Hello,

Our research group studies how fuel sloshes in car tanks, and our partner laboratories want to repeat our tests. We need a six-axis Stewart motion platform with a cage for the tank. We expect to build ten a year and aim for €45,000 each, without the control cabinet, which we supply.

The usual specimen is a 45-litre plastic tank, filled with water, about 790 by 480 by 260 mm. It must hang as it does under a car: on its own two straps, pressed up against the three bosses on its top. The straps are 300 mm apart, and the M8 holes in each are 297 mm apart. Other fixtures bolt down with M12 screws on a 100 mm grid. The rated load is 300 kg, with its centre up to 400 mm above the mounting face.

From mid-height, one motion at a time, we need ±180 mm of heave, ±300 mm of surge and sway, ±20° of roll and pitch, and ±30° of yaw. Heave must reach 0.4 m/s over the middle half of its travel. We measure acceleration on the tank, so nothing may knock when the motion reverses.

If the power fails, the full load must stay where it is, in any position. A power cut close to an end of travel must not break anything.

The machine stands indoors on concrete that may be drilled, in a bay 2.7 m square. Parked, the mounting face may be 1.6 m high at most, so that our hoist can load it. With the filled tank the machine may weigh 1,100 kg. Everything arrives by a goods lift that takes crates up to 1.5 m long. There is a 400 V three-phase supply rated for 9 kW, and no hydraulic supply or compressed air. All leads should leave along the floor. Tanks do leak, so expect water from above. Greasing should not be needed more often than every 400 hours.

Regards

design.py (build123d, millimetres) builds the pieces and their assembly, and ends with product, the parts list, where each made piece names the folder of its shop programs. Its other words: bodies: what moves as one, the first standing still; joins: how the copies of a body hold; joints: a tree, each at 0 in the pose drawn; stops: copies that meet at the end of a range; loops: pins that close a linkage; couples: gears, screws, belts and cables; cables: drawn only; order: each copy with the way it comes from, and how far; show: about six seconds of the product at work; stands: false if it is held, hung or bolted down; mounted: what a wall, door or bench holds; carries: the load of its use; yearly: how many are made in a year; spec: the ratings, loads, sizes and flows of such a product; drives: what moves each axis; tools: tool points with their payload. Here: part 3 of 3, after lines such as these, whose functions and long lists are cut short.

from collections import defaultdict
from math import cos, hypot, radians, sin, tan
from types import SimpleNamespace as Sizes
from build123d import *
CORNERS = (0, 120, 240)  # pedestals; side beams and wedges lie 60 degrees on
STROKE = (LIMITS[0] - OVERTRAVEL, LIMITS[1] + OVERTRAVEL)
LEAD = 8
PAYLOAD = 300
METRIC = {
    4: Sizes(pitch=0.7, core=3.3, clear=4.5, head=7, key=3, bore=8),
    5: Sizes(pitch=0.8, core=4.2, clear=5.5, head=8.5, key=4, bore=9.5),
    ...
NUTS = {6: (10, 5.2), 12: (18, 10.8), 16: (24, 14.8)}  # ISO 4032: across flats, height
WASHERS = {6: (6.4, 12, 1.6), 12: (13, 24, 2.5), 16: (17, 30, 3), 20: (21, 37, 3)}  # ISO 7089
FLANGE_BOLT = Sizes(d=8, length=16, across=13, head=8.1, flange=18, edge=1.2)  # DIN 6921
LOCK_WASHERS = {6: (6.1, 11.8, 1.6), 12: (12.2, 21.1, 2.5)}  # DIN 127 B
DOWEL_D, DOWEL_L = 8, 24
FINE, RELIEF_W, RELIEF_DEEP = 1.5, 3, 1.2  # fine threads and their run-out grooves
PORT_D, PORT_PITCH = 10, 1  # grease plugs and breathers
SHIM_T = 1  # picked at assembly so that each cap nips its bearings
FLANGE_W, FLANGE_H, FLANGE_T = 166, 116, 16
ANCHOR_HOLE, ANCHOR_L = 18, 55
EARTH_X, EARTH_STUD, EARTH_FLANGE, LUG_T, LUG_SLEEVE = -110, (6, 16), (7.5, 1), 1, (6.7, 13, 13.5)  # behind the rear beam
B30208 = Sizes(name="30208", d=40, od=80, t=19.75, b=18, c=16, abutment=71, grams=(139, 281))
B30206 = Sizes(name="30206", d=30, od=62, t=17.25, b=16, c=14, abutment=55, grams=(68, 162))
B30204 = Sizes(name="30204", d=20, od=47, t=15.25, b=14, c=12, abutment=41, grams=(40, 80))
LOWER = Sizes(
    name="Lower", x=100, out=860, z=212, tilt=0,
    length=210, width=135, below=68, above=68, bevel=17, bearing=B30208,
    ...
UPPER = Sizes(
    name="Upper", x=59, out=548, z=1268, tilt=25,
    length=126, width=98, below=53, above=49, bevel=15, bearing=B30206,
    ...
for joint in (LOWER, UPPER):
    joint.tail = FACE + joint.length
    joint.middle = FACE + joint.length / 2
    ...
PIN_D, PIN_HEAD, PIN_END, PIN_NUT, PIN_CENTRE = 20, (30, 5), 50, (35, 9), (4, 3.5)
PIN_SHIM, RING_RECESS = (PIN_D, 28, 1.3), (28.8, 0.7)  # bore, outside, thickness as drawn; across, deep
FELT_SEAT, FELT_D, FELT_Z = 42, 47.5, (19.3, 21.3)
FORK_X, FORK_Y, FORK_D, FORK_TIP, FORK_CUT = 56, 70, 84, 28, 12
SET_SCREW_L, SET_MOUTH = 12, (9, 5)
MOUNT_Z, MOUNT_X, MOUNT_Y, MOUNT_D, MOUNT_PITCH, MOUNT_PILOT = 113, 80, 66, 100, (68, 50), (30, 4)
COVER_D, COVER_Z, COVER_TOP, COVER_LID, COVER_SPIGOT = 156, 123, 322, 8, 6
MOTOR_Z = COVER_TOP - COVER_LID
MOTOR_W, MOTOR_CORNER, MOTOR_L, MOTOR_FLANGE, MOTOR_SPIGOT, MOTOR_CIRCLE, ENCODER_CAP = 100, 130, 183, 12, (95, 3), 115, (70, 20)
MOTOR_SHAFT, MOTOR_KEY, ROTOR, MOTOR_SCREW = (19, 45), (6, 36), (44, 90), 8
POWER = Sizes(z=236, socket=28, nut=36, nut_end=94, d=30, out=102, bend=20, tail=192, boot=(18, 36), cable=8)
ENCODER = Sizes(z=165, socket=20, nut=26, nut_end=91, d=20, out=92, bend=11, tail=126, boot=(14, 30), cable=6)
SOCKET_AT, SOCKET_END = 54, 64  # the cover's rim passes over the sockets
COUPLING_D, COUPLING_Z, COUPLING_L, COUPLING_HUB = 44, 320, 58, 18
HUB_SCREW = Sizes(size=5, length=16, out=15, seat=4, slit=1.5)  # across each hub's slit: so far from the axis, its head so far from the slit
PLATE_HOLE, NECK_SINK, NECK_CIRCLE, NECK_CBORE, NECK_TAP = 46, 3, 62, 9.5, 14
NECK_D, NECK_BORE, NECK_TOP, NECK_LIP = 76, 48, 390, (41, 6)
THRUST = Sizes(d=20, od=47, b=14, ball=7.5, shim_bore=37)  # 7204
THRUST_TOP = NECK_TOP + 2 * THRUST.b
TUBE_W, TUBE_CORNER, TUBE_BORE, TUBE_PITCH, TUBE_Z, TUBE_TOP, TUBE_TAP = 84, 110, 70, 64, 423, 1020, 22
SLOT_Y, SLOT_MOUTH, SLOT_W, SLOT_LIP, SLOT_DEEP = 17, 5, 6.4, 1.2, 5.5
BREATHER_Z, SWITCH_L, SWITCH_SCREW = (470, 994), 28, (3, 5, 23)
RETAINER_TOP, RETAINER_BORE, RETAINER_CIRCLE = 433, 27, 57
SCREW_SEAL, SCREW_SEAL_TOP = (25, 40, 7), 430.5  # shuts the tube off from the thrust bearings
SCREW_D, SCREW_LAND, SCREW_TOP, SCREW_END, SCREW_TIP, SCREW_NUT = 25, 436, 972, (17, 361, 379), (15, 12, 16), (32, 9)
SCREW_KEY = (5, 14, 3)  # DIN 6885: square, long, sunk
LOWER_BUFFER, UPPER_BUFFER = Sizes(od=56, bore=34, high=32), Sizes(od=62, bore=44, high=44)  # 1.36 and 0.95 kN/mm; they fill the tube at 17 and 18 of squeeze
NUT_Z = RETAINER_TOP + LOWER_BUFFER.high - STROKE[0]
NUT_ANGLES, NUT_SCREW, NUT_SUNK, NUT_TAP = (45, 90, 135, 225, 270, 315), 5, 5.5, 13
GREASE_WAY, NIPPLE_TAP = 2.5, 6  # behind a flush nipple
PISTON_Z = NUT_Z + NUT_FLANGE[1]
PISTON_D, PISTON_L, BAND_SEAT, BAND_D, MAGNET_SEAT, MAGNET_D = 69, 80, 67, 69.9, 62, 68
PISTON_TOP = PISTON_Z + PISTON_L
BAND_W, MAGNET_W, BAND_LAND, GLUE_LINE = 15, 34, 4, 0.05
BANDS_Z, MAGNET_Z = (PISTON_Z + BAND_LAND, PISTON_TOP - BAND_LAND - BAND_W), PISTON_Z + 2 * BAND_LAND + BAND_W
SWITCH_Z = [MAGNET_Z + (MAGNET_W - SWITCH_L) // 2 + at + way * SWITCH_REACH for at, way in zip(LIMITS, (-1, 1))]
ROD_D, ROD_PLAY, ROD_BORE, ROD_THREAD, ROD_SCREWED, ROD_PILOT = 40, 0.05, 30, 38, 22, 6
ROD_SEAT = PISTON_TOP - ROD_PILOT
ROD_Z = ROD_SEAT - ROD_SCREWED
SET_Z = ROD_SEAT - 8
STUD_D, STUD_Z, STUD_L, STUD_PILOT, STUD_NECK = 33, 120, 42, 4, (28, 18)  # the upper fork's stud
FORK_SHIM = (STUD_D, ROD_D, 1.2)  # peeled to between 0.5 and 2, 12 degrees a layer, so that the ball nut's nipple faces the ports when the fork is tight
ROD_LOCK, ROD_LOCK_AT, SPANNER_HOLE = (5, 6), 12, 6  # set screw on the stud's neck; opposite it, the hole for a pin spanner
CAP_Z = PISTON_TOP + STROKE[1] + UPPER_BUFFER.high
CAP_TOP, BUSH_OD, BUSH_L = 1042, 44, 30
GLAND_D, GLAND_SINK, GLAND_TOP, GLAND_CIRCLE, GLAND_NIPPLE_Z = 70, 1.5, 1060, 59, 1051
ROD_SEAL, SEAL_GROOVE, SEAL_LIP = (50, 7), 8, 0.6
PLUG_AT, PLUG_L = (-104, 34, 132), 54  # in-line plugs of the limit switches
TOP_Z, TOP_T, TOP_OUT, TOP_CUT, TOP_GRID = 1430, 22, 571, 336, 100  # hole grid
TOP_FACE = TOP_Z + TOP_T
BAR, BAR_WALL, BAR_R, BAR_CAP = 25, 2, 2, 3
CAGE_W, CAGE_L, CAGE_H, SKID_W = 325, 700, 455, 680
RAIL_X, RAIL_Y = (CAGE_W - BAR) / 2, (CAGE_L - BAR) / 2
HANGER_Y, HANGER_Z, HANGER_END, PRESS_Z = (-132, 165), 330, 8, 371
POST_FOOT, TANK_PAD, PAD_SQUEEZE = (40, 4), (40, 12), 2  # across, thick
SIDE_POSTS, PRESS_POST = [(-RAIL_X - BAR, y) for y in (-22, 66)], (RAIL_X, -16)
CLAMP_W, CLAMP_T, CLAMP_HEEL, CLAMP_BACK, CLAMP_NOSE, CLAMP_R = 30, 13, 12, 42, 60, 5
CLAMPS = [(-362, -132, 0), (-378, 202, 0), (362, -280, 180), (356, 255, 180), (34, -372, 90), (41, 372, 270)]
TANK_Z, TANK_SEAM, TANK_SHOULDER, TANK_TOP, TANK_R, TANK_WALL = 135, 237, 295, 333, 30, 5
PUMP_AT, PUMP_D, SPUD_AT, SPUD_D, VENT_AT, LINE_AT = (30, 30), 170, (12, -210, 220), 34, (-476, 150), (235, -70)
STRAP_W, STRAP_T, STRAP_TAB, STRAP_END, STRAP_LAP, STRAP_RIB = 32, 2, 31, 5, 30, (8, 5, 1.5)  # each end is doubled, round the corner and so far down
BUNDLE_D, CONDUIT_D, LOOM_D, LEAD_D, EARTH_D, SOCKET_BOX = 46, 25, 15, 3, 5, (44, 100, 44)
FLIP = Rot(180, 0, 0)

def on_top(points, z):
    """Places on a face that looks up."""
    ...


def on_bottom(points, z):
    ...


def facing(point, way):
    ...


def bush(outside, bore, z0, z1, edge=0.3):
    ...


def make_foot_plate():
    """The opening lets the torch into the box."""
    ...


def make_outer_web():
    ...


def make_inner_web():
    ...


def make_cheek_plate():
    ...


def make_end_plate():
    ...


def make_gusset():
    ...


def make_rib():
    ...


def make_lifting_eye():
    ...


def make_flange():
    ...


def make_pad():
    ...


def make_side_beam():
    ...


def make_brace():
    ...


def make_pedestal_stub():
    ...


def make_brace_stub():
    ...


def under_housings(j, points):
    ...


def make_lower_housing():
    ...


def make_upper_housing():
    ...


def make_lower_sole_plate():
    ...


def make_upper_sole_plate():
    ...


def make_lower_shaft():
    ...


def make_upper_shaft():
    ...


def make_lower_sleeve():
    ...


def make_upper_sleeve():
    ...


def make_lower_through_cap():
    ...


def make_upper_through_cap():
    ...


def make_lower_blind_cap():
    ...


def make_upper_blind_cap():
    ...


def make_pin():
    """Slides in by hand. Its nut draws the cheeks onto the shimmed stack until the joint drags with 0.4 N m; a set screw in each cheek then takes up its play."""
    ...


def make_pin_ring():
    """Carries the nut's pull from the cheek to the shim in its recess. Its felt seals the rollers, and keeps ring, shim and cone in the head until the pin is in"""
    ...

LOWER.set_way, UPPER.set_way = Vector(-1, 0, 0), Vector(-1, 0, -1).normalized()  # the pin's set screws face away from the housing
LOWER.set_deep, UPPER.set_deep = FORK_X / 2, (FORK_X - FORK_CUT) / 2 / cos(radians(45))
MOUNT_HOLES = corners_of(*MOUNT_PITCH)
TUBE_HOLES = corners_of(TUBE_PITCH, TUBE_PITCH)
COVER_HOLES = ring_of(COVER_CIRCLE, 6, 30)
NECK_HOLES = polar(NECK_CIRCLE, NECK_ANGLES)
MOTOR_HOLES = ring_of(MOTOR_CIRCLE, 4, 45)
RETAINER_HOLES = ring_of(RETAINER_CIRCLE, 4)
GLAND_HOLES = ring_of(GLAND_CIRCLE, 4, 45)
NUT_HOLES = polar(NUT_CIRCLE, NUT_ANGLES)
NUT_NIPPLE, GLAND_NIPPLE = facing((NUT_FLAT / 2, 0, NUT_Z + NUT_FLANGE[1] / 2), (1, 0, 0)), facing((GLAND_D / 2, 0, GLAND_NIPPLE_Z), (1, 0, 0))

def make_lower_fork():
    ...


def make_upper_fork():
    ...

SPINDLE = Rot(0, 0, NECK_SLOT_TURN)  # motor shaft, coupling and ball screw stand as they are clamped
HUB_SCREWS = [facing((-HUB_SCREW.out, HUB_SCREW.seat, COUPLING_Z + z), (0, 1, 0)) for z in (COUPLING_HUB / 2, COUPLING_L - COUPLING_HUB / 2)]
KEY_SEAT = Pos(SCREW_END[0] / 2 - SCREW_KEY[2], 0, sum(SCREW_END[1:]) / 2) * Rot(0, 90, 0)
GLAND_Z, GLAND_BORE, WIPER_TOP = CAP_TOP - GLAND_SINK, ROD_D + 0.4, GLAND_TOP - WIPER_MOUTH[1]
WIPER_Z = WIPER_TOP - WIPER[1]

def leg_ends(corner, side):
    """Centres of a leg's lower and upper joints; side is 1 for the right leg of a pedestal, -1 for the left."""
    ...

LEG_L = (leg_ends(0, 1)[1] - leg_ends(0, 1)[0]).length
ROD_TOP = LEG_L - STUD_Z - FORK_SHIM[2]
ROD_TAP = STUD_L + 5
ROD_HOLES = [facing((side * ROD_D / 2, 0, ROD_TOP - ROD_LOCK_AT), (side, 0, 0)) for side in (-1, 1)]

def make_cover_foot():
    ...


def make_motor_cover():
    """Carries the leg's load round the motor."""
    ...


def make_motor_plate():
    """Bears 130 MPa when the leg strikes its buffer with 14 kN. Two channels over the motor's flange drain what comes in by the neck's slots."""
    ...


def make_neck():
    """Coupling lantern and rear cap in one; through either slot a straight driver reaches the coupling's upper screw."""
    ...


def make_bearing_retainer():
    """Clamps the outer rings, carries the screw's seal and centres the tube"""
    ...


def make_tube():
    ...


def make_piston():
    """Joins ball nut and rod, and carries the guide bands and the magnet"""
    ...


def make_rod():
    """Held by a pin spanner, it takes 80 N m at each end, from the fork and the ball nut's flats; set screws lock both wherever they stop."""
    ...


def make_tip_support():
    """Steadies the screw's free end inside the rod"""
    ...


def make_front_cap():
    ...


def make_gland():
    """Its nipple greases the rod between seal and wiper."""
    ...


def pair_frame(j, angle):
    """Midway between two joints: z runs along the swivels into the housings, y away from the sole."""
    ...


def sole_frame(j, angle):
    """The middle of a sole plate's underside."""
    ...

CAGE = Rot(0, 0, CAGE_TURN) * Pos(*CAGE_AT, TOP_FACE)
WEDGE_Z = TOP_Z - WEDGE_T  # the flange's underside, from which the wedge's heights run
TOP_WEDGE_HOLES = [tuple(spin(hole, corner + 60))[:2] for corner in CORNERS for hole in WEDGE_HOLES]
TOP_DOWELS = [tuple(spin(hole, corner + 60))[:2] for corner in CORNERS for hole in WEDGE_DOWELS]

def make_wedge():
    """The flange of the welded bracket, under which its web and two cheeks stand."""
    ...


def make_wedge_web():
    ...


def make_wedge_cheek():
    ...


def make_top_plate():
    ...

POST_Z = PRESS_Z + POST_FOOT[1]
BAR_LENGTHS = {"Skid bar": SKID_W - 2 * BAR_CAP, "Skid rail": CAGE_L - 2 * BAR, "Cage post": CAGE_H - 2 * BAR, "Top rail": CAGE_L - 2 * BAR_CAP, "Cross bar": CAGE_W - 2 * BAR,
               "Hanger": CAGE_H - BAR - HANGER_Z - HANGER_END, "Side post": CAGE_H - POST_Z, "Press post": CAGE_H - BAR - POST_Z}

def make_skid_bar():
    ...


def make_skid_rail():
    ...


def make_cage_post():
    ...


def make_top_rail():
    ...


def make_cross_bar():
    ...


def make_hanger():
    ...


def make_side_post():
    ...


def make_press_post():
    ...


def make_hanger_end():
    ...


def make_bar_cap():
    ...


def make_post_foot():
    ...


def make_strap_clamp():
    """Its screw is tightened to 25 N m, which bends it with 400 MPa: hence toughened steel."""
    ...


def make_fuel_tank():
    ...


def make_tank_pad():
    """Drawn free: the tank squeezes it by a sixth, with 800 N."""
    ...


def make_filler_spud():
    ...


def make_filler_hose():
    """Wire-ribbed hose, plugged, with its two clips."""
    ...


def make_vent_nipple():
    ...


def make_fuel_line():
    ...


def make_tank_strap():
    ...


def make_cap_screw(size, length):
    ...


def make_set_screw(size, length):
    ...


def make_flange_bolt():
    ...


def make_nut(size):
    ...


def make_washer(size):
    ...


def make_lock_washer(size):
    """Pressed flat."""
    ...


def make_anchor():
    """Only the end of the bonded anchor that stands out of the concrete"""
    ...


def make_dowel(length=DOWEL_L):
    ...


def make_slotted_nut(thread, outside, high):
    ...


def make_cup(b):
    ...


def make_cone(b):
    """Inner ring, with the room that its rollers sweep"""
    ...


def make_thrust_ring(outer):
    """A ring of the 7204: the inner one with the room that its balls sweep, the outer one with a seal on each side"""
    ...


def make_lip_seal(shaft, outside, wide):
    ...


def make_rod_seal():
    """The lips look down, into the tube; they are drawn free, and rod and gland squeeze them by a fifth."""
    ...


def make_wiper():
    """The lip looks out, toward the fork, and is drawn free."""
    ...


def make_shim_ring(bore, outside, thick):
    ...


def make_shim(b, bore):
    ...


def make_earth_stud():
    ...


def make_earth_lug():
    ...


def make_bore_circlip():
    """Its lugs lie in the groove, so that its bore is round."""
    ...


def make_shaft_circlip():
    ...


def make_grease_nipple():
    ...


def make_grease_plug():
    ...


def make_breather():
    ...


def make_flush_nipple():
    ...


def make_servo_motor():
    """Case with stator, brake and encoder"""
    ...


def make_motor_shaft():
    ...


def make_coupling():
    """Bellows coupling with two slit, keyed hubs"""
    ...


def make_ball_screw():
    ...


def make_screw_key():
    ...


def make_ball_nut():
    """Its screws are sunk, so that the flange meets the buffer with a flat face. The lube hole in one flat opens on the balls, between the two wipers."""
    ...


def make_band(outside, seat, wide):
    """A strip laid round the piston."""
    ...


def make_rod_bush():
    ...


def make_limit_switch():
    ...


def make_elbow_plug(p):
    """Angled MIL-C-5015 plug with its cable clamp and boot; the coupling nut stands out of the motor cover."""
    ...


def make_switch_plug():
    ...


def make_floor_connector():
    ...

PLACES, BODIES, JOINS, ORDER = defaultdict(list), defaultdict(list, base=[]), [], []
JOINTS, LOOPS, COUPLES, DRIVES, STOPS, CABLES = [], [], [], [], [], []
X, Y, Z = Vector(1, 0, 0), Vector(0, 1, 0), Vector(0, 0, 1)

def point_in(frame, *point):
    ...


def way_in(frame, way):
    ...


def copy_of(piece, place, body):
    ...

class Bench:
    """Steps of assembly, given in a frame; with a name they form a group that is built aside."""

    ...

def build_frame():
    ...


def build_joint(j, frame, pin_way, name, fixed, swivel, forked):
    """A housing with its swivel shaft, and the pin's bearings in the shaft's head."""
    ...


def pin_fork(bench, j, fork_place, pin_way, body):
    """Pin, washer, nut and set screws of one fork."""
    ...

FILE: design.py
def build_leg(n, frame, twist):
    """One electric cylinder; twist turns the rod, so that its fork faces the upper pin."""
    case, screw, rod = f"cylinder {n}", f"screw {n}", f"rod {n}"
    spindle = Bench(frame, rod, f"spindle {n}")
    ball_screw, ball_nut = copy_of("Ball screw", frame * SPINDLE, screw), copy_of("Ball nut", frame, rod)
    spindle.step([ball_screw, ball_nut])
    piston = spindle.put("Piston", way=Z, travel=SCREW_TOP + 20 - PISTON_Z)
    spindle.screws(NUT_SCREW, 16, on_bottom(NUT_HOLES, NUT_Z + NUT_SUNK))
    spindle.put("Flush nipple", [NUT_NIPPLE], X, 10)  # takes 2 cm3 of NLGI 2 from a needle nozzle, every 500 hours
    spindle.put("Tip support", way=Z, travel=20, body=screw)
    spindle.put("Tip circlip", [Pos(0, 0, SCREW_TOP + SCREW_TIP[1])], Z, 8, screw, to=[ball_screw], by="snap")
    spindle.put("Rod", [twist], Z, SCREW_TOP + 20 - ROD_Z)
    spindle.put("Set screw", [facing((0, ROD_THREAD / 2 + SET_SCREW_L, SET_Z), Y)], Y, 18)
    spindle.put("Guide band", [Pos(0, 0, z + 0.1) for z in BANDS_Z], in_place="wound")
    spindle.put("Magnet band", [Pos(0, 0, MAGNET_Z + 0.1) * Rot(0, 0, 180)], to=piston, by="glue", in_place="wound")  # its gap faces away from the switches

    leg = Bench(frame, case, f"leg {n}")
    leg.put("Neck")
    for k in range(2):
        leg.bearing("Bearing 7204", Pos(0, 0, NECK_TOP + k * THRUST.b), Z, 40, screw)
    leg.put("Thrust shim", [Pos(0, 0, THRUST_TOP)], Z, 10)
    closure = Bench(frame, case, f"retainer {n}")
    retainer = closure.put("Bearing retainer")
    closure.put("Screw seal", [Pos(0, 0, SCREW_SEAL_TOP - SCREW_SEAL[2])], -Z, 15, to=retainer)
    leg.take(closure, Z, 10)
    leg.screws(5, 16, on_top(RETAINER_HOLES, RETAINER_TOP - 5.5))
    low_buffer = leg.put("Lower buffer", way=Z, travel=10, to=retainer, by="glue")
    leg.take(spindle, Z, 100)  # a fitting sleeve on the journal opens the seal's lip
    leg.put("Screw locknut", [Pos(0, 0, NECK_TOP) * FLIP], -Z, 75, screw)
    leg.put("Screw key", [SPINDLE * KEY_SEAT], body=screw, to=[ball_screw], path=[way_in(frame * SPINDLE, X * 4), way_in(frame, Z * -55)])
    leg.put("Tube", way=Z, travel=ROD_TOP - TUBE_Z + 5)
    leg.screws(8, 50, on_bottom(TUBE_HOLES, NECK_TOP))
    switches = [Pos(0, side * SLOT_Y, z) for side, z in zip((-1, 1), SWITCH_Z)]
    leg.put("Limit switch", switches, Z, TUBE_TOP - SWITCH_Z[0] + 5)
    leg.put("Switch screw", [place * facing((TUBE_W / 2 - SLOT_DEEP + SWITCH_SCREW[1], 0, SWITCH_SCREW[2]), X) for place in switches], X, 10)
    leg.put("Breather", [facing((TUBE_W / 2, 0, z), X) for z in BREATHER_Z], X, 10)

    head = Bench(frame, case, f"head {n}")
    lid = head.put("Front cap")
    head.put("Rod bush", way=Z, travel=40, to=lid)
    high_buffer = head.put("Upper buffer", way=-Z, travel=10, to=lid, by="glue")
    seal = head.put("Rod seal", [Pos(0, 0, GLAND_Z + SEAL_GROOVE - ROD_SEAL[1])], Z, 10)
    gland = head.put("Gland", way=Z, travel=15, to=seal)
    head.put("Wiper", [Pos(0, 0, WIPER_Z)], Z, 10, to=gland, by="snap")
    head.screws(4, 25, on_top(GLAND_HOLES, GLAND_TOP - 4.5))
    head.put("Flush nipple", [GLAND_NIPPLE], X, 10)
    leg.take(head, Z, 140)  # over a fitting sleeve, which keeps the lips off the rod's holes
    leg.screws(8, 30, on_top(TUBE_HOLES, CAP_TOP - 8.5))
    top_fork = twist * Pos(0, 0, LEG_L) * FLIP
    leg.put("Fork shim", [Pos(0, 0, ROD_TOP)], Z, 10, rod)
    leg.put("Upper fork", [top_fork], Z, STUD_L + 10, rod)
    leg.put("Rod set screw", [twist * ROD_HOLES[0]], way_in(twist, -X), 10, rod)

    leg.put("Motor plate", way=-Z, travel=20)
    leg.screws(6, 16, on_bottom(NECK_HOLES, MOTOR_Z + NECK_CBORE))
    drive = Bench(frame * SPINDLE, screw, f"drive {n}")
    motor = [copy_of("Servo motor", frame, case), copy_of("Motor shaft", drive.frame, screw)]
    drive.step(motor)
    drive.put("Coupling", way=Z, travel=30, to=[motor[1], ball_screw], by="clamp")
    drive.screws(HUB_SCREW.size, HUB_SCREW.length, HUB_SCREWS[:1])
    leg.take(drive, -Z, 80)
    leg.screws(MOTOR_SCREW, 20, on_bottom(MOTOR_HOLES, MOTOR_Z - MOTOR_FLANGE))
    leg.screws(HUB_SCREW.size, HUB_SCREW.length, [SPINDLE * HUB_SCREWS[1]], beyond=NECK_D / 2, body=screw)  # through the neck's slot, to 8 N m
    leg.put("Motor cover", way=-Z, travel=COVER_TOP - COVER_Z)
    leg.screws(5, 16, on_top(COVER_HOLES, COVER_TOP - 5.5))
    leg.put("Cover foot", way=-Z, travel=15)
    leg.screws(5, 16, on_bottom(COVER_HOLES, COVER_Z + 5.5))
    leg.put("Lower fork", way=-Z, travel=15)
    leg.screws(6, 20, on_bottom(MOUNT_HOLES, MOUNT_Z), beyond=MOUNT_Z + FORK_TIP)
    leg.put("Encoder plug", way=-X, travel=35)
    leg.put("Power plug", way=-X, travel=35)
    leg.put("Switch plug", [Pos(PLUG_AT[0], side * PLUG_AT[1], PLUG_AT[2]) for side in (-1, 1)], -X, 40)

    slide = f"leg {n}.slide"
    # The rod's twist, 76 degrees at most, also moves it by up to 1.7
    COUPLES.append({"follows": f"motor {n}", "drive": slide, "ratio": -360 / LEAD, "between": [ball_screw, ball_nut], "unit": True})
    # In its cover the motor is counted at 4 of its 4.8 N m, and the drive limits it to 9.6; lead 8 at 90 %; 400 mm/s at the rated 3000 rpm, 500 at 3750, 150 at the limits.
    # The worst pose between the limits asks 2560 N, with the payload's centre 500 over the plate; the 8 N m brake holds 6280.
    DRIVES.append({"joint": slide, "by": motor, "rated": 2820, "peak": 6700, "speed": 500, "brake": True})
    STOPS.append({"joint": slide, "at": STROKE[0], "between": [ball_nut, low_buffer[0]]})
    STOPS.append({"joint": slide, "at": STROKE[1], "between": [piston[0], high_buffer[0]]})
    return leg, top_fork


def build_wedge(angle):
    """MAG-welded and stress-relieved; the flange's top, the sloping seat and all holes are machined afterwards."""
    bench = Bench(Pos(0, 0, WEDGE_Z) * Rot(0, 0, angle), "platform", f"wedge {angle}")
    flange = bench.put("Wedge")
    web = bench.put("Wedge web", way=-Z, travel=20, to=flange, by="weld")
    return bench, bench.put("Wedge cheek", [Pos(x, 0, 0) for x in UPPER.rows], -Z, 70, to=flange + web, by="weld")

def build_cage():
    """TIG-welded; the tank is strapped up against three padded posts, as under a car's floor.

    The straps' tabs are bolted flat to the hangers, and so squeeze each pad by 2. With the full tank a tab bears 1.1 kN at most: 55 MPa at the edge of
    its bolt's flange, and 80 at twice the tank's weight. Pads and straps hold 2.6 kN sideways.
    """
    cage, stand, lie = Bench(CAGE, "platform", "cage"), Rot(0, -90, 0), Rot(0, 0, 90)
    skids = cage.put("Skid bar", [Pos(BAR_CAP - SKID_W / 2, -RAIL_Y, BAR / 2)])
    rails = cage.put("Skid rail", [Pos(side * (SKID_W - BAR) / 2, BAR - CAGE_L / 2, BAR / 2) * lie for side in (-1, 1)], Z, 40, to=skids, by="weld")
    skids += cage.put("Skid bar", [Pos(BAR_CAP - SKID_W / 2, RAIL_Y, BAR / 2)], Z, 40, to=rails, by="weld")
    for y, skid in zip((-RAIL_Y, RAIL_Y), skids):
        cage.put("Bar cap", [facing((side * (SKID_W / 2 - BAR_CAP), y, BAR / 2), X * side) for side in (-1, 1)], Z, 40, to=[skid], by="weld")
    tops = []
    for x in (-RAIL_X, RAIL_X):
        posts = [cage.put("Cage post", [Pos(x, y, BAR) * stand], Z, 40, to=[skid], by="weld")[0] for y, skid in zip((-RAIL_Y, RAIL_Y), skids)]
        tops += cage.put("Top rail", [Pos(x, BAR_CAP - CAGE_L / 2, CAGE_H - BAR / 2) * lie], Z, 40, to=posts, by="weld")
        cage.put("Bar cap", [facing((x, side * (CAGE_L / 2 - BAR_CAP), CAGE_H - BAR / 2), Y * side) for side in (-1, 1)], Z, 40, to=tops[-1:], by="weld")
        for y in HANGER_Y:
            hanger = cage.put("Hanger", [Pos(x, y, HANGER_Z + HANGER_END) * stand], -Z, 40, to=tops[-1:], by="weld")
            cage.put("Hanger end", [Pos(x, y, HANGER_Z)], -Z, 40, to=hanger, by="weld")
    cage.put("Cross bar", [Pos(BAR - CAGE_W / 2, y, CAGE_H - BAR / 2) for y in (-RAIL_Y, 0, RAIL_Y)], Z, 40, to=tops, by="weld")
    posts = cage.put("Side post", [Pos(x, y, POST_Z) * stand for x, y in SIDE_POSTS], -X, 40, to=tops[:1], by="weld")
    posts += cage.put("Press post", [Pos(*PRESS_POST, POST_Z) * stand], -Z, 40, to=tops[1:], by="weld")
    feet = []
    for place, post in zip(on_top(SIDE_POSTS + [PRESS_POST], PRESS_Z), posts):
        feet += cage.put("Post foot", [place], -Z, 40, to=[post], by="weld")
    for place, foot in zip(on_bottom(SIDE_POSTS + [PRESS_POST], PRESS_Z), feet):
        cage.put("Tank pad", [place], -Z, 10, to=[foot], by="glue")
    specimen = Bench(CAGE, "platform", "specimen")
    tank = specimen.put("Fuel tank")
    spud = specimen.put("Filler spud", [facing(SPUD_AT, X)], X, 20, to=tank, by="weld")
    specimen.put("Filler hose", [facing(SPUD_AT, X)], X, 30, to=spud)
    specimen.put("Vent nipple", [Pos(*VENT_AT, TANK_TOP)], Z, 20, to=tank)
    specimen.put("Fuel line", [Pos(LINE_AT[0] - 5, LINE_AT[1], TANK_TOP + 8)], X, 30, to=tank)
    ORDER.append({"group": specimen.name, "steps": specimen.steps})
    cage.step(["@specimen"], path=[way_in(CAGE, Z * -75), way_in(CAGE, X * -750)])
    cage.put("Tank strap", [Pos(x, 0, 0) for x in (-RAIL_X, RAIL_X)], -Z, 100)
    ends = [(x, y) for x in (-RAIL_X, RAIL_X) for y in HANGER_Y]
    cage.put("Strap bolt", on_bottom(ends, HANGER_Z - STRAP_END), -Z, FLANGE_BOLT.length + 2)
    return cage


def wire_leg(n, frame, floor_run):
    """Power, encoder and two switch leads go into one wrapped loom, which hangs slack to the floor; all share its centre line"""
    case = f"cylinder {n}"

    def at(x, y, z, way=-Z):
        return [case, point_in(frame, x, y, z), way_in(frame, way)]

    loom = [at(-135, 0, 45, (-0.7, 0, -1))] + floor_run
    for plug in (POWER, ENCODER):
        CABLES.append({"d": plug.cable, "finish": "black rubber", "through": [at(-plug.out - plug.bend, 0, plug.tail - plug.boot[1])] + loom})
    for hand, z in zip((-1, 1), SWITCH_Z):
        groove, y = TUBE_W / 2 - 2, hand * SLOT_Y
        CABLES.append({"d": LEAD_D, "finish": "black rubber", "through": [
            at(groove, y, z), at(groove, y, TUBE_Z + 30), at(TUBE_W / 2 + 4, y, TUBE_Z - 15), at(30, hand * 42, 350, (-1, hand * 0.6, -1)),
            at(-25, hand * 46, COVER_TOP + 8, -X), at(-78, hand * PLUG_AT[1], COVER_TOP - 12, (-0.3, 0, -1)), at(PLUG_AT[0], hand * PLUG_AT[1], PLUG_AT[2] + PLUG_L)]})
        CABLES.append({"d": LEAD_D, "finish": "black rubber", "through": [at(PLUG_AT[0], hand * PLUG_AT[1], PLUG_AT[2])] + loom})
    CABLES.append({"d": LOOM_D, "finish": "black rubber", "through": loom[:1 - len(conduit(0))]})  # the wrap ends at the conduit's mouth


def on_floor(*stations):
    return [["base", point, way] for point, way in stations]


def conduit(k):
    """One of three, from the tied bundle over the rear beam to its connector."""
    x = (k - 1) * (CONDUIT_D + 1)
    return on_floor(((-112 + 0.6 * x, 440, 14 + 18 * (k == 1)), (-0.2, 1, 0)), ((-140 + x, 590, 55), (-0.2, 1, 0.7)), ((-180 + x, 722, 128), (-0.35, 1, 0)),
                    ((-265 + 1.3 * x, 870, 55), (-0.55, 1, -0.5)),
                    (point_in(connector_place(k), 0, -20, SOCKET_BOX[2] / 2), way_in(connector_place(k), Y)))


def connector_place(k):
    return Pos(-385, 1070) * Rot(0, 0, 28) * Pos((k - 1) * (SOCKET_BOX[0] + 4), 0)


def floor_runs():
    """From each leg over its brace and along the floor to a conduit; by pedestal and side."""
    front = [((-20, -495, 122), (0, 1, -0.1)), ((-40, -200, 25), (0, 1, -0.3)), ((-58, 65, 8), (0, 1, 0)), ((-75, 290, 8), (-0.2, 1, 0))]
    right = [((345, 250, 25), (-1, -0.4, -0.4)), ((94, 157, 8), (-1, 0, 0)), ((-20, 160, 38), (-1, 0.4, 0)), ((-100, 320, 22), (-0.2, 1, 0))]
    left = [((-335, 175, 20), (1, -0.5, -0.35)), ((-80, 53, 22), (1, 0, 0)), ((0, 140, 8), (0, 1, 0)), ((-65, 275, 22), (-0.4, 1, 0))]
    runs = {(0, 1): [((55, -580, 150), (-0.7, 0.7, -0.35))] + front, (0, -1): [((-70, -585, 155), (0.5, 0.8, -0.45))] + front,
            (120, -1): [((452, 275, 122), (-1, 0, -0.3))] + right, (120, 1): [((420, 315, 122), (-0.7, -0.7, -0.3))] + right,
            (240, 1): [((-485, 200, 122), (1, -0.2, -0.3))] + left, (240, -1): [((-440, 280, 122), (0.5, -0.8, -0.3))] + left}
    return {key: on_floor(*run) + conduit({0: 1, 120: 2, 240: 0}[key[0]]) for key, run in runs.items()}


def lay_out():
    """Every screw and plain nut goes on with medium-strength thread locker; the legs are propped until the plate is on."""
    floor, pads, mounted = build_frame()
    runs, n = floor_runs(), 0
    for corner in CORNERS:
        pair, legs = Bench(sole_frame(LOWER, corner), "base", f"lower pair {corner}"), []
        pair.put("Lower sole plate")
        for side in (1, -1):
            n += 1
            low, high = leg_ends(corner, side)
            along = (high - low).normalized()
            below = pair_frame(LOWER, corner) * Pos(side * LOWER.x, 0, 0)
            above = pair_frame(UPPER, corner + 60 * side) * Pos(-side * UPPER.x, 0, 0)
            low_pin = along.cross(way_in(below, Z)).normalized()
            high_pin = along.cross(way_in(above, Z)).normalized()
            frame = Plane(origin=low, x_dir=low_pin.cross(along), z_dir=along).location
            twist = frame.inverse() * Plane(origin=low, x_dir=high_pin.cross(along), z_dir=along).location
            foot = build_joint(LOWER, below, low_pin, f"lower joint {n}", "base", f"lower swivel {n}", f"cylinder {n}")
            pair.take(foot, Z, 40)
            leg, top_fork = build_leg(n, frame, twist)
            head = build_joint(UPPER, above, high_pin, f"upper joint {n}", "platform", f"upper swivel {n}", f"rod {n}")
            leg.take(head, Z, 80)
            pin_fork(leg, UPPER, top_fork, high_pin * side, f"rod {n}")
            lift = low_pin.cross(way_in(above, X)).normalized()  # off the lower head, and past the neighbour's upper housing
            legs.append((leg, low_pin * side, lift if lift.Z > 0 else -lift))
            wire_leg(n, frame, runs[corner, side])
            # Degrees from the parked pose, free either way and (the most that the strokes use):
            # lower swivel 76 (40), lower pin 50 (33), upper pin 52 (41), upper swivel over 90 (67)
            JOINTS.extend([
                {"name": f"lower swivel {n}", "type": "hinge", "on": "base", "moves": f"lower swivel {n}", "at": point_in(below, 0, 0, LOWER.middle), "axis": way_in(below, Z)},
                {"name": f"lower pin {n}", "type": "hinge", "on": f"lower swivel {n}", "moves": f"cylinder {n}", "at": low, "axis": low_pin},
                {"name": f"motor {n}", "type": "hinge", "on": f"cylinder {n}", "moves": f"screw {n}", "at": low + along * NECK_TOP, "axis": along},
                {"name": f"leg {n}", "type": "turn-slide", "on": f"cylinder {n}", "moves": f"rod {n}", "at": low + along * TUBE_TOP, "axis": along, "range": STROKE},
                {"name": f"upper pin {n}", "type": "hinge", "on": f"rod {n}", "moves": f"upper swivel {n}", "at": high, "axis": high_pin}])
            if n == 1:
                JOINTS.append({"name": "upper swivel 1", "type": "hinge", "on": "upper swivel 1", "moves": "platform", "at": point_in(above, 0, 0, UPPER.middle), "axis": way_in(above, Z)})
            else:  # each of the swivel's two bearings closes the loop
                LOOPS.extend({"between": [f"upper swivel {n}", "platform"], "at": point_in(above, 0, 0, z), "axis": way_in(above, Z)} for z in UPPER.cups)
        pair.screws(LOWER.foot_screw, LOWER.foot_screw_l, on_bottom(under_housings(LOWER, LOWER.foot_holes), LOWER.foot_screw + 1))
        seat = Bench(pair.frame, "base")
        seat.take(pair, Z, 200)
        seat.put("Dowel", on_top(LOWER.sole_dowels, -DOWEL_L / 2), Z, 40, to=pads[corner])
        seat.screws(LOWER.sole_screw, LOWER.sole_screw_l, on_top(LOWER.sole_holes, LOWER.sole_t))
        for leg, pin_way, lift in legs:
            floor.take(leg, lift, 150)
            pin_fork(Bench(leg.frame, leg.body), LOWER, Pos(), pin_way, leg.body)

    top, seats = Bench(Pos(), "platform", "top"), []
    table = top.put("Top plate", [Pos(0, 0, TOP_Z)])
    top.put("Dowel", on_top(TOP_DOWELS, TOP_Z - DOWEL_L / 2), -Z, 15, to=table)
    for corner in CORNERS:
        seat = Bench(sole_frame(UPPER, corner + 60), "platform")
        seat.put("Upper sole plate", way=-Z, travel=30)
        seat.screws(UPPER.foot_screw, UPPER.foot_screw_l, on_bottom(under_housings(UPPER, UPPER.foot_holes), UPPER.foot_screw + 1))
        wedge, cheeks = build_wedge(corner + 60)
        top.take(wedge, -Z, 30)
        seats.append((seat, cheeks))
    top.screws(10, 35, on_bottom(TOP_WEDGE_HOLES, WEDGE_Z))
    floor.take(top, Z, 200)
    for seat, cheeks in seats:
        for place, cheek in zip(on_top(UPPER.sole_dowels, -DOWEL_L / 2), cheeks):
            seat.put("Dowel", [place], Z, 30, to=[cheek])
        seat.screws(UPPER.sole_screw, UPPER.sole_screw_l, on_top(UPPER.sole_holes, UPPER.sole_t))
    deck = Bench(CAGE, "platform")
    deck.take(build_cage(), Z, 100)
    deck.put("Strap clamp", [Pos(x, y) * Rot(0, 0, turn) for x, y, turn in CLAMPS], Z, 50)
    bolts = [clamp[:2] for clamp in CLAMPS]
    deck.put("Lock washer M12", on_top(bolts, BAR + CLAMP_T), Z, 10)
    deck.screws(12, 60, on_top(bolts, BAR + CLAMP_T + LOCK_WASHERS[12][2]))  # their tips stay 2.5 inside the plate, off the wedges
    floor.put("Floor connector", [connector_place(k) for k in range(3)], Z, 60)
    CABLES.extend({"d": CONDUIT_D, "finish": "black plastic", "through": conduit(k)} for k in range(3))
    CABLES.append({"d": BUNDLE_D, "finish": "#2c2c2c plastic", "through": on_floor(((-84, 310, 24), (-0.2, 1, 0)), ((-113, 445, 24), (-0.2, 1, 0)))})  # the bundle's tape
    return mounted


MOUNTED = lay_out()
SCREWS = {name: tuple(map(int, name.removeprefix("Screw M").split("x"))) for name in PLACES if name.startswith("Screw M")}


def copies(name, piece):
    return [place * piece for place in PLACES[name]]


def screws(name):
    return copies(name, make_cap_screw(*SCREWS[name]))


if __name__ == "__main__":
    assembly = Compound(children=[
        *copies("Foot plate", make_foot_plate()),  # Foot plate
        *copies("Outer web", make_outer_web()),  # Outer web
        *copies("Inner web", make_inner_web()),  # Inner web
        *copies("End plate", make_end_plate()),  # End plate
        *copies("Cheek plate", make_cheek_plate()),  # Cheek plate
        *copies("Rib", make_rib()),  # Rib
        *copies("Lifting eye", make_lifting_eye()),  # Lifting eye
        *copies("Pad", make_pad()),  # Pad
        *copies("Gusset", make_gusset()),  # Gusset
        *copies("Pedestal stub", make_pedestal_stub()),  # Pedestal stub
        *copies("Flange", make_flange()),  # Flange
        *copies("Side beam", make_side_beam()),  # Side beam
        *copies("Brace stub", make_brace_stub()),  # Brace stub
        *copies("Brace", make_brace()),  # Brace
        *copies("Flange dowel", make_dowel(2 * FLANGE_T)),  # Flange dowel
        *copies("Washer M12", make_washer(12)),  # Washer M12
        *copies("Nut M12", make_nut(12)),  # Nut M12
        *copies("Anchor", make_anchor()),  # Anchor
        *copies("Washer M16", make_washer(16)),  # Washer M16
        *copies("Nut M16", make_nut(16)),  # Nut M16
        *copies("Earth stud", make_earth_stud()),  # Earth stud
        *copies("Earth lug", make_earth_lug()),  # Earth lug
        *copies("Washer M6", make_washer(6)),  # Washer M6
        *copies("Nut M6", make_nut(6)),  # Nut M6
        *copies("Lock washer M6", make_lock_washer(6)),  # Lock washer M6
        *copies("Lower sole plate", make_lower_sole_plate()),  # Lower sole plate
        *copies("Lower housing", make_lower_housing()),  # Lower housing
        *copies("Lower sleeve", make_lower_sleeve()),  # Lower sleeve
        *copies("Lower shim", make_shim(B30208, B30208.abutment)),  # Lower shim
        *copies("Bearing 30208 outer ring", make_cup(B30208)),  # Bearing 30208 outer ring
        *copies("Bearing 30208 inner ring", make_cone(B30208)),  # Bearing 30208 inner ring
        *copies("Lower through cap", make_lower_through_cap()),  # Lower through cap
        *copies("Lower seal", make_lip_seal(*LOWER.seal)),  # Lower seal
        *copies("Lower shaft", make_lower_shaft()),  # Lower shaft
        *copies("Lower locknut", make_slotted_nut(LOWER.bearing.d, *LOWER.nut)),  # Lower locknut
        *copies("Lower blind cap", make_lower_blind_cap()),  # Lower blind cap
        *copies("Grease plug", make_grease_plug()),  # Grease plug
        *copies("Grease nipple", make_grease_nipple()),  # Grease nipple
        *copies("Pin circlip", make_bore_circlip()),  # Pin circlip
        *copies("Bearing 30204 outer ring", make_cup(B30204)),  # Bearing 30204 outer ring
        *copies("Bearing 30204 inner ring", make_cone(B30204)),  # Bearing 30204 inner ring
        *copies("Pin ring", make_pin_ring()),  # Pin ring
        *copies("Pin shim", make_shim_ring(*PIN_SHIM)),  # Pin shim
        *copies("Felt ring", bush(FELT_D, FELT_SEAT, *FELT_Z)),  # Felt ring
        *copies("Dowel", make_dowel()),  # Dowel
        *copies("Ball screw", make_ball_screw()),  # Ball screw
        *copies("Ball nut", make_ball_nut()),  # Ball nut
        *copies("Piston", make_piston()),  # Piston
        *copies("Tip support", make_tip_support()),  # Tip support
        *copies("Tip circlip", make_shaft_circlip()),  # Tip circlip
        *copies("Rod", make_rod()),  # Rod
        *copies("Set screw", make_set_screw(6, SET_SCREW_L)),  # Set screw
        *copies("Guide band", make_band(BAND_D, BAND_SEAT, BAND_W)),  # Guide band
        *copies("Magnet band", make_band(MAGNET_D, MAGNET_SEAT + 2 * GLUE_LINE, MAGNET_W)),  # Magnet band
        *copies("Neck", make_neck()),  # Neck
        *copies("Bearing 7204 outer ring", make_thrust_ring(outer=True)),  # Bearing 7204 outer ring
        *copies("Bearing 7204 inner ring", make_thrust_ring(outer=False)),  # Bearing 7204 inner ring
        *copies("Thrust shim", make_shim(THRUST, THRUST.shim_bore)),  # Thrust shim
        *copies("Bearing retainer", make_bearing_retainer()),  # Bearing retainer
        *copies("Screw seal", make_lip_seal(*SCREW_SEAL)),  # Screw seal
        *copies("Lower buffer", bush(LOWER_BUFFER.od, LOWER_BUFFER.bore, RETAINER_TOP, NUT_Z + STROKE[0])),  # Lower buffer
        *copies("Screw locknut", make_slotted_nut(THRUST.d, *SCREW_NUT)),  # Screw locknut
        *copies("Screw key", make_screw_key()),  # Screw key
        *copies("Tube", make_tube()),  # Tube
        *copies("Limit switch", make_limit_switch()),  # Limit switch
        *copies("Switch screw", make_set_screw(*SWITCH_SCREW[:2])),  # Switch screw
        *copies("Breather", make_breather()),  # Breather
        *copies("Front cap", make_front_cap()),  # Front cap
        *copies("Rod bush", make_rod_bush()),  # Rod bush
        *copies("Upper buffer", bush(UPPER_BUFFER.od, UPPER_BUFFER.bore, PISTON_TOP + STROKE[1], CAP_Z)),  # Upper buffer
        *copies("Rod seal", make_rod_seal()),  # Rod seal
        *copies("Gland", make_gland()),  # Gland
        *copies("Wiper", make_wiper()),  # Wiper
        *copies("Fork shim", make_shim_ring(*FORK_SHIM)),  # Fork shim
        *copies("Upper fork", make_upper_fork()),  # Upper fork
        *copies("Rod set screw", make_set_screw(*ROD_LOCK)),  # Rod set screw
        *copies("Flush nipple", make_flush_nipple()),  # Flush nipple
        *copies("Motor plate", make_motor_plate()),  # Motor plate
        *copies("Servo motor", make_servo_motor()),  # Servo motor
        *copies("Motor shaft", make_motor_shaft()),  # Motor shaft
        *copies("Coupling", make_coupling()),  # Coupling
        *copies("Motor cover", make_motor_cover()),  # Motor cover
        *copies("Cover foot", make_cover_foot()),  # Cover foot
        *copies("Lower fork", make_lower_fork()),  # Lower fork
        *copies("Encoder plug", make_elbow_plug(ENCODER)),  # Encoder plug
        *copies("Power plug", make_elbow_plug(POWER)),  # Power plug
        *copies("Switch plug", make_switch_plug()),  # Switch plug
        *copies("Upper housing", make_upper_housing()),  # Upper housing
        *copies("Upper sleeve", make_upper_sleeve()),  # Upper sleeve
        *copies("Upper shim", make_shim(B30206, B30206.abutment)),  # Upper shim
        *copies("Bearing 30206 outer ring", make_cup(B30206)),  # Bearing 30206 outer ring
        *copies("Bearing 30206 inner ring", make_cone(B30206)),  # Bearing 30206 inner ring
        *copies("Upper through cap", make_upper_through_cap()),  # Upper through cap
        *copies("Upper seal", make_lip_seal(*UPPER.seal)),  # Upper seal
        *copies("Upper shaft", make_upper_shaft()),  # Upper shaft
        *copies("Upper locknut", make_slotted_nut(UPPER.bearing.d, *UPPER.nut)),  # Upper locknut
        *copies("Upper blind cap", make_upper_blind_cap()),  # Upper blind cap
        *copies("Pin", make_pin()),  # Pin
        *copies("Washer M20", make_washer(20)),  # Washer M20
        *copies("Pin nut", make_slotted_nut(PIN_D, *PIN_NUT)),  # Pin nut
        *copies("Top plate", make_top_plate()),  # Top plate
        *copies("Upper sole plate", make_upper_sole_plate()),  # Upper sole plate
        *copies("Wedge", make_wedge()),  # Wedge
        *copies("Wedge web", make_wedge_web()),  # Wedge web
        *copies("Wedge cheek", make_wedge_cheek()),  # Wedge cheek
        *copies("Skid bar", make_skid_bar()),  # Skid bar
        *copies("Skid rail", make_skid_rail()),  # Skid rail
        *copies("Cage post", make_cage_post()),  # Cage post
        *copies("Top rail", make_top_rail()),  # Top rail
        *copies("Hanger", make_hanger()),  # Hanger
        *copies("Hanger end", make_hanger_end()),  # Hanger end
        *copies("Cross bar", make_cross_bar()),  # Cross bar
        *copies("Side post", make_side_post()),  # Side post
        *copies("Press post", make_press_post()),  # Press post
        *copies("Post foot", make_post_foot()),  # Post foot
        *copies("Bar cap", make_bar_cap()),  # Bar cap
        *copies("Fuel tank", make_fuel_tank()),  # Fuel tank
        *copies("Tank pad", make_tank_pad()),  # Tank pad
        *copies("Filler spud", make_filler_spud()),  # Filler spud
        *copies("Filler hose", make_filler_hose()),  # Filler hose
        *copies("Vent nipple", make_vent_nipple()),  # Vent nipple
        *copies("Fuel line", make_fuel_line()),  # Fuel line
        *copies("Tank strap", make_tank_strap()),  # Tank strap
        *copies("Strap bolt", make_flange_bolt()),  # Strap bolt
        *copies("Strap clamp", make_strap_clamp()),  # Strap clamp
        *copies("Lock washer M12", make_lock_washer(12)),  # Lock washer M12
        *copies("Floor connector", make_floor_connector()),  # Floor connector
        *screws("Screw M4x16"),  # Screw M4x16
        *screws("Screw M4x25"),  # Screw M4x25
        *screws("Screw M5x16"),  # Screw M5x16
        *screws("Screw M6x16"),  # Screw M6x16
        *screws("Screw M6x20"),  # Screw M6x20
        *screws("Screw M8x20"),  # Screw M8x20
        *screws("Screw M8x25"),  # Screw M8x25
        *screws("Screw M8x30"),  # Screw M8x30
        *screws("Screw M8x50"),  # Screw M8x50
        *screws("Screw M10x25"),  # Screw M10x25
        *screws("Screw M10x35"),  # Screw M10x35
        *screws("Screw M12x40"),  # Screw M12x40
        *screws("Screw M12x55"),  # Screw M12x55
        *screws("Screw M12x60"),  # Screw M12x60
    ])

MADE = {
    ("mild steel S235", "#17181a paint"): ["Foot plate", "Outer web", "Inner web", "Cheek plate", "End plate", "Gusset", "Rib", "Lifting eye", "Flange",
                                           "Side beam", "Brace", "Pedestal stub", "Brace stub"],
    ("mild steel S235", "#3c3b38 paint"): ["Pad"],
    ("mild steel S235", "#e8b400 paint"): ["Wedge", "Wedge web", "Wedge cheek"],
    ("steel C45", "blackened steel"): ["Lower housing", "Upper housing", "Lower sole plate", "Upper sole plate", "Lower sleeve", "Upper sleeve", "Lower through cap",
                                       "Upper through cap", "Lower blind cap", "Upper blind cap", "Pin ring", "Lower fork", "Upper fork", "Cover foot", "Motor cover",
                                       "Motor plate", "Neck", "Bearing retainer", "Front cap", "Gland"],
    ("alloy steel 42CrMo4", "blackened steel"): ["Lower shaft", "Upper shaft"],
    ("alloy steel 42CrMo4", "ground steel"): ["Pin"],
    ("steel C45", "chrome"): ["Rod"],
    ("aluminium 6063-T6", "#e4e4e2 anodised aluminium"): ["Tube"],
    ("aluminium 6061-T6", "#dcdcda anodised aluminium"): ["Top plate"],
    ("aluminium 6061-T6", "aluminium"): ["Piston"],
    ("acetal (POM)", "white plastic"): ["Tip support"],
    ("stainless steel 304", "stainless steel"): [*BAR_LENGTHS, "Hanger end", "Post foot", "Bar cap"],
    ("alloy steel 42CrMo4", "zinc steel"): ["Strap clamp"],
}
PIECES = {name: {"folder": name.lower().replace(" ", "_"), "material": material, "finish": finish} for (material, finish), names in MADE.items() for name in names}


def thread(male, d, pitch, start, end):
    """A thread between two heights on the piece's axis, or between two points."""
    start, end = ([0, 0, p] if isinstance(p, (int, float)) else p for p in (start, end))
    return {"male": male, "d": d, "pitch": pitch, "from": start, "to": end}


def bought(name, material, finish, grams, *threads, **more):
    return {"bought": name, "material": material, "finish": finish, "grams": grams, **({"threads": list(threads)} if threads else {}), **more}


PIECES["Piston"]["threads"] = [thread(False, ROD_THREAD, FINE, ROD_Z, ROD_SEAT)]
PIECES["Rod"]["threads"] = [thread(True, ROD_THREAD, FINE, ROD_Z, ROD_SEAT - RELIEF_W), thread(False, STUD_D, FINE, ROD_TOP - ROD_TAP, ROD_TOP - STUD_PILOT)]
PIECES["Upper fork"]["threads"] = [thread(True, STUD_D, FINE, STUD_Z + STUD_NECK[1], STUD_Z + STUD_L)]
PIECES |= {name: {"bought": f"ISO4762 M{size}x{length}", "finish": "zinc steel" if (size, length) in ((12, 60), (12, 55), (8, 30)) else "blackened steel"}
           for name, (size, length) in SCREWS.items()}
PIECES |= {f"Nut M{size}": {"bought": f"ISO4032 M{size}", "finish": "zinc steel"} for size in NUTS}
PIECES |= {f"Washer M{size}": {"bought": f"ISO7089 M{size}", "finish": "zinc steel"} for size in WASHERS}
PIECES |= {f"Lock washer M{size}": bought("spring lock washer M{}, DIN 127 B, {} x {} x {}".format(size, *LOCK_WASHERS[size]), "spring steel", "blackened spring steel", grams)
           for size, grams in ((6, 0.9), (12, 4.3))}
for b in (B30208, B30206, B30204):
    for ring, grams in zip(("outer", "inner"), b.grams):
        PIECES[f"Bearing {b.name} {ring} ring"] = bought(f"taper roller bearing {b.name}, {b.d} x {b.od} x {b.t}", "bearing steel 100Cr6", "ground steel", grams)
for j, seal_grams, nut_grams in ((LOWER, 37, 110), (UPPER, 24, 60)):
    PIECES[f"{j.name} seal"] = bought("rotary shaft seal {} x {} x {}, type A, nbr".format(*j.seal), "rubber NBR", "black rubber", seal_grams)
    PIECES[f"{j.name} locknut"] = bought(f"self-locking slotted nut M{j.bearing.d}x1.5", "steel C45", "zinc steel", nut_grams, thread(False, j.bearing.d, FINE, 0, j.nut[1]))
for name, b, bore, grams in (("Lower", B30208, B30208.abutment, 8), ("Upper", B30206, B30206.abutment, 5), ("Thrust", THRUST, THRUST.shim_bore, 5)):
    PIECES[f"{name} shim"] = bought(f"housing shim ring {bore} x {b.od} x {SHIM_T}, steel", "steel DC01", "bright steel", grams)
MOTOR = "AC servo motor 100 mm, 400 V, 1.5 kW, 3000 rpm (5000 at most), 4.8 N m (14.3 peak), IP65 with shaft seal, 24 V holding brake of 8 N m and multi-turn absolute encoder, 183 long"
BALL_SCREW = f"ball screw and nut 25 x 8, ground C5, preloaded, thread {SCREW_TOP - SCREW_LAND} long, 21 kN"
BUFFER = "polyurethane buffer ring {od} x {bore} x {high}, 85 Shore A"
THRUST_BEARING = "angular contact ball bearing 7204 B-2RS, 20 x 47 x 14, sealed and greased for life, paired"
PIECES |= {
    "Anchor": {"bought": f"ROD M16x{ANCHOR_L}", "finish": "zinc steel"},
    "Dowel": {"bought": f"ISO2338 {DOWEL_D}x{DOWEL_L}"},
    "Flange dowel": {"bought": f"ISO2338 {DOWEL_D}x{2 * FLANGE_T}"},
    "Set screw": {"bought": f"ISO4026 M6x{SET_SCREW_L}", "finish": "blackened steel"},
    "Pin nut": bought("self-locking slotted nut M20x1.5", "steel C45", "zinc steel", 40, thread(False, PIN_D, FINE, 0, PIN_NUT[1])),
    "Screw locknut": bought("precision locknut M20x1, self-locking", "steel C45", "blackened steel", 32, thread(False, THRUST.d, 1, 0, SCREW_NUT[1])),
    "Pin circlip": bought("inverted bore circlip JV 47 x 1.75, groove 49.5 x 1.85", "spring steel", "blackened spring steel", 6.5, flexible=True),
    "Tip circlip": bought("shaft circlip DIN 471 15 x 1, groove 14.3 x 1.1", "spring steel", "blackened spring steel", 0.7, flexible=True),
    "Rod set screw": {"bought": "ISO4026 M{}x{}".format(*ROD_LOCK), "finish": "blackened steel"},
    "Pin shim": bought("shim ring {} x {} x {}, steel, DIN 988".format(*PIN_SHIM), "steel DC01", "bright steel", 3.1),
    "Fork shim": bought("laminated peel shim {} x {} x 2, steel, layers of 0.05".format(*FORK_SHIM), "steel DC01", "bright steel", 3.8),
    "Strap bolt": bought(f"hex flange bolt M{FLANGE_BOLT.d} x {FLANGE_BOLT.length}, class 8.8, DIN 6921", "steel, class 8.8", "blackened steel", 15.9,
                         thread(True, FLANGE_BOLT.d, METRIC[FLANGE_BOLT.d].pitch, -2.5, -FLANGE_BOLT.length)),
    "Felt ring": bought("felt sealing strip 2 x 2.75, oiled", "felt", "grey felt", 0.3),
    "Flush nipple": bought("funnel-type lubricating nipple DIN 3405 A, M6 thread", "mild steel S235", "blackened steel", 2, thread(True, 6, 1, -5.5, 0)),
    "Screw key": bought("parallel key DIN6885 A {0} x {0} x {1}, steel C45".format(*SCREW_KEY), "steel C45", "bright steel", 2.5),
    "Grease nipple": bought("cone-head lubricating nipple, M6 thread", "zinc steel", "zinc steel", 3.1, thread(True, 6, 1, -5.5, 0)),
    "Grease plug": bought("screw plug DIN910 M10x1, steel, hexagon head 10", "mild steel S235", "blackened steel", 12, thread(True, PORT_D, PORT_PITCH, -8, 0)),
    "Breather": bought("sintered breather plug M10x1", "brass C360", "brass", 9, thread(True, PORT_D, PORT_PITCH, -6, 0)),
    "Servo motor": bought(MOTOR, "aluminium 6063-T6", "black paint", 4600,
                          *[thread(True, p.socket, FINE, [-SOCKET_AT, 0, p.z], [-SOCKET_END, 0, p.z]) for p in (POWER, ENCODER)]),
    "Motor shaft": bought(MOTOR, "steel C45", "bright steel", 1200),

    "Coupling": bought(f"bellows coupling with keyed clamp hubs, {COUPLING_D} x {COUPLING_L}, bores 19 and 17, 18 N m", "aluminium 7075-T6", "aluminium", 160,
                       *[thread(False, HUB_SCREW.size, METRIC[HUB_SCREW.size].pitch, *[point_in(place, 0, 0, -deep) for deep in (HUB_SCREW.seat + HUB_SCREW.slit / 2, HUB_SCREW.length + 2)])
                         for place in HUB_SCREWS]),
    "Ball screw": bought(BALL_SCREW, "bearing steel", "bright steel", 2150, thread(True, THRUST.d, 1, SCREW_END[2], NECK_TOP + 2)),
    "Ball nut": bought(BALL_SCREW, "bearing steel", "grey steel", 440, thread(False, 6, 1, NUT_NIPPLE.position, point_in(NUT_NIPPLE, 0, 0, -NIPPLE_TAP))),
    "Bearing 7204 outer ring": bought(THRUST_BEARING, "bearing steel 100Cr6", "ground steel", 55),
    "Bearing 7204 inner ring": bought(THRUST_BEARING, "bearing steel 100Cr6", "ground steel", 55),
    "Guide band": bought("PTFE-bronze piston guide band 15 x 1.5, for a bore of 70", "PTFE", "brown plastic", 13, flexible=True),
    "Magnet band": bought(f"self-adhesive rubber-bonded magnet band {MAGNET_W} x 3, 0.24 T, magnetised through its thickness, south pole outside", "rubber NBR", "black rubber", 75),
    "Rod bush": bought("wrapped composite bush 40 x 44 x 30", "mild steel strip with sintered bronze and PTFE lining", "tin-plated steel", 59),
    "Screw seal": bought("rotary shaft seal {} x {} x {}, type A, fkm".format(*SCREW_SEAL), "rubber FKM", "black rubber", 12),
    "Rod seal": bought("rod seal 40 x 50 x 7, polyurethane u-cup", "TPU", "blue plastic", 4.8),
    "Wiper": bought("rod wiper DH 40 x 48 x 5 / 6.5, polyurethane", "TPU", "black plastic", 3),
    "Earth stud": bought("weld stud M6 x 16, ISO 13918 PT, steel 4.8, copper plated", "mild steel S235", "copper", 3.6, thread(True, EARTH_STUD[0], 1, 2, EARTH_STUD[1])),
    "Earth lug": bought("insulated cable lug with its sleeve, for an M6 stud and 6 mm2", "copper", "tin-plated copper", 2),
    "Lower buffer": bought(BUFFER.format(**vars(LOWER_BUFFER)), "TPU", "#c8641e plastic", 60),
    "Upper buffer": bought(BUFFER.format(**vars(UPPER_BUFFER)), "TPU", "#c8641e plastic", 79),
    "Limit switch": bought("unipolar Hall cylinder switch for T-slots, for radially magnetised pistons, opens at 3 mT, 24 V PNP, normally closed", "PA6-GF30", "grey plastic", 6,
                           thread(False, SWITCH_SCREW[0], 0.5, *[[x, 0, SWITCH_SCREW[2]] for x in (TUBE_W / 2 - SLOT_DEEP, TUBE_W / 2)])),
    "Switch screw": {"bought": "ISO4026 M{}x{}".format(*SWITCH_SCREW)},
    "Power plug": bought("angled motor power plug MS3108 size 18, 6 pins, 500 V, 13 A", "aluminium A380", "#3a3d28 paint", 110,
                         thread(False, POWER.socket, FINE, [-SOCKET_AT, 0, POWER.z], [-SOCKET_END, 0, POWER.z])),
    "Encoder plug": bought("angled encoder plug MS3108 size 14, 7 pins, 50 V, 5 A", "aluminium A380", "#3a3d28 paint", 55,
                           thread(False, ENCODER.socket, FINE, [-SOCKET_AT, 0, ENCODER.z], [-SOCKET_END, 0, ENCODER.z])),
    "Switch plug": bought("in-line cable plug and socket SP13, 3 pins, IP68", "PA6", "#4a78b8 plastic", 20),
    "Floor connector": bought("heavy-duty modular connector for two axes: power, brake, encoder and limits, 500 V, 16 A", "aluminium A380", "black paint", 450),
    "Fuel tank": bought("car fuel tank, 45 litres, the test specimen, filled with water", "HDPE", "#1d1d1f plastic", 52000, prop=True),
    "Tank pad": bought("self-adhesive rubber pad {} x {}, 45 Shore A".format(*TANK_PAD), "rubber NBR", "black rubber", 18),
    "Filler spud": bought("filler spud of the fuel tank", "HDPE", "#1f8a4c plastic", 25, prop=True),
    "Filler hose": bought("wire-ribbed hose 28 x 34 with plug and clips", "PVC", "#d8d8c8 plastic", 90, prop=True),
    "Vent nipple": bought("vent nipple of the fuel tank", "brass C360", "brass", 30, prop=True),
    "Fuel line": bought("fuel line 8 mm with quick connector", "PA6", "black plastic", 20, prop=True),
    "Tank strap": bought("fuel tank strap, supplied with the tank", "steel DC01", "black paint", 480, prop=True),
}


def strokes(*lengths):
    return {f"leg {n}.slide": length for n, length in enumerate(lengths, 1)}


# Supply, all from the control cabinet through the three floor connectors:
#   400 V three-phase, 25 A: isolator, breaker, filter and two contactors feed six 1.5 kW servo drives (4.7 A, limited to 10 A peak) with braking resistors.
#     Each drive limits its motor's current and trips on overload, short circuit and earth fault.
#   24 V, 10 A, split in the cabinet so that no core leaves it unfused: six 1 A fuses, each for one brake (0.5 A, 0.34 mm2) on its drive's brake output;
#     six 0.5 A fuses, each for one leg's two limit switches (0.14 mm2); one 2 A fuse for the safety relay.
#   5 V, 0.2 A from each drive: its encoder.
# For each leg n: motor and brake by the 8 mm cable (4 x 0.75 + 2 x 0.34 mm2, with earth) from drive n to the power plug;
#   encoder by the 6 mm screened cable from the encoder plug to drive n; lower and upper limit switch by their leads
#   and in-line plugs to drive n's two overtravel inputs. Two legs share a conduit and a floor connector.
# The frame has its own 6 mm2 earth lead, from the stud on the rear beam to the third floor connector.
# The machine runs inside a fence. Its gate and the cabinet's stop button open both channels of the safety relay:
#   all six drives ramp down, the brakes close, and torque is taken off. A fault, a limit switch or too much speed near a limit stops all six at peak torque.
#   After a reset a leg whose switch is open can only move back; a key switch in the cabinet lets the legs creep onto their lower buffers for greasing.
product = {
    "name": "Six-axis Stewart motion platform",
    "yearly": 10,
    "pieces": PIECES,
    "bodies": BODIES,
    "joins": JOINS,
    "joints": JOINTS,
    "loops": LOOPS,
    "couples": COUPLES,
    "stops": STOPS,
    "drives": DRIVES,
    "tools": [{"on": "Top plate-1", "at": [0, 0, TOP_FACE], "payload_kg": PAYLOAD}],
    "carries": [{"on": ["Top plate-1"], "newtons": PAYLOAD * 9.81}],
    "cables": CABLES,
    "order": ORDER,
    "stands": False,
    "mounted": MOUNTED,
    "spec": {"grams": 855000, "volts": 400, "watts": 9000},
    "show": [{"move": strokes(190, 190, 190, 190, 190, 190), "seconds": 1},
             {"move": strokes(290, 90, 270, 240, 140, 110), "seconds": 1},
             {"move": strokes(90, 290, 110, 140, 240, 270), "seconds": 1.2},
             {"move": strokes(250, 250, 200, 90, 90, 200), "seconds": 1},
             {"move": strokes(280, 110, 280, 110, 280, 110), "seconds": 1},
             {"move": strokes(360, 360, 360, 360, 360, 360), "seconds": 0.8},
             {"move": strokes(0, 0, 0, 0, 0, 0), "seconds": 1.2}],
}
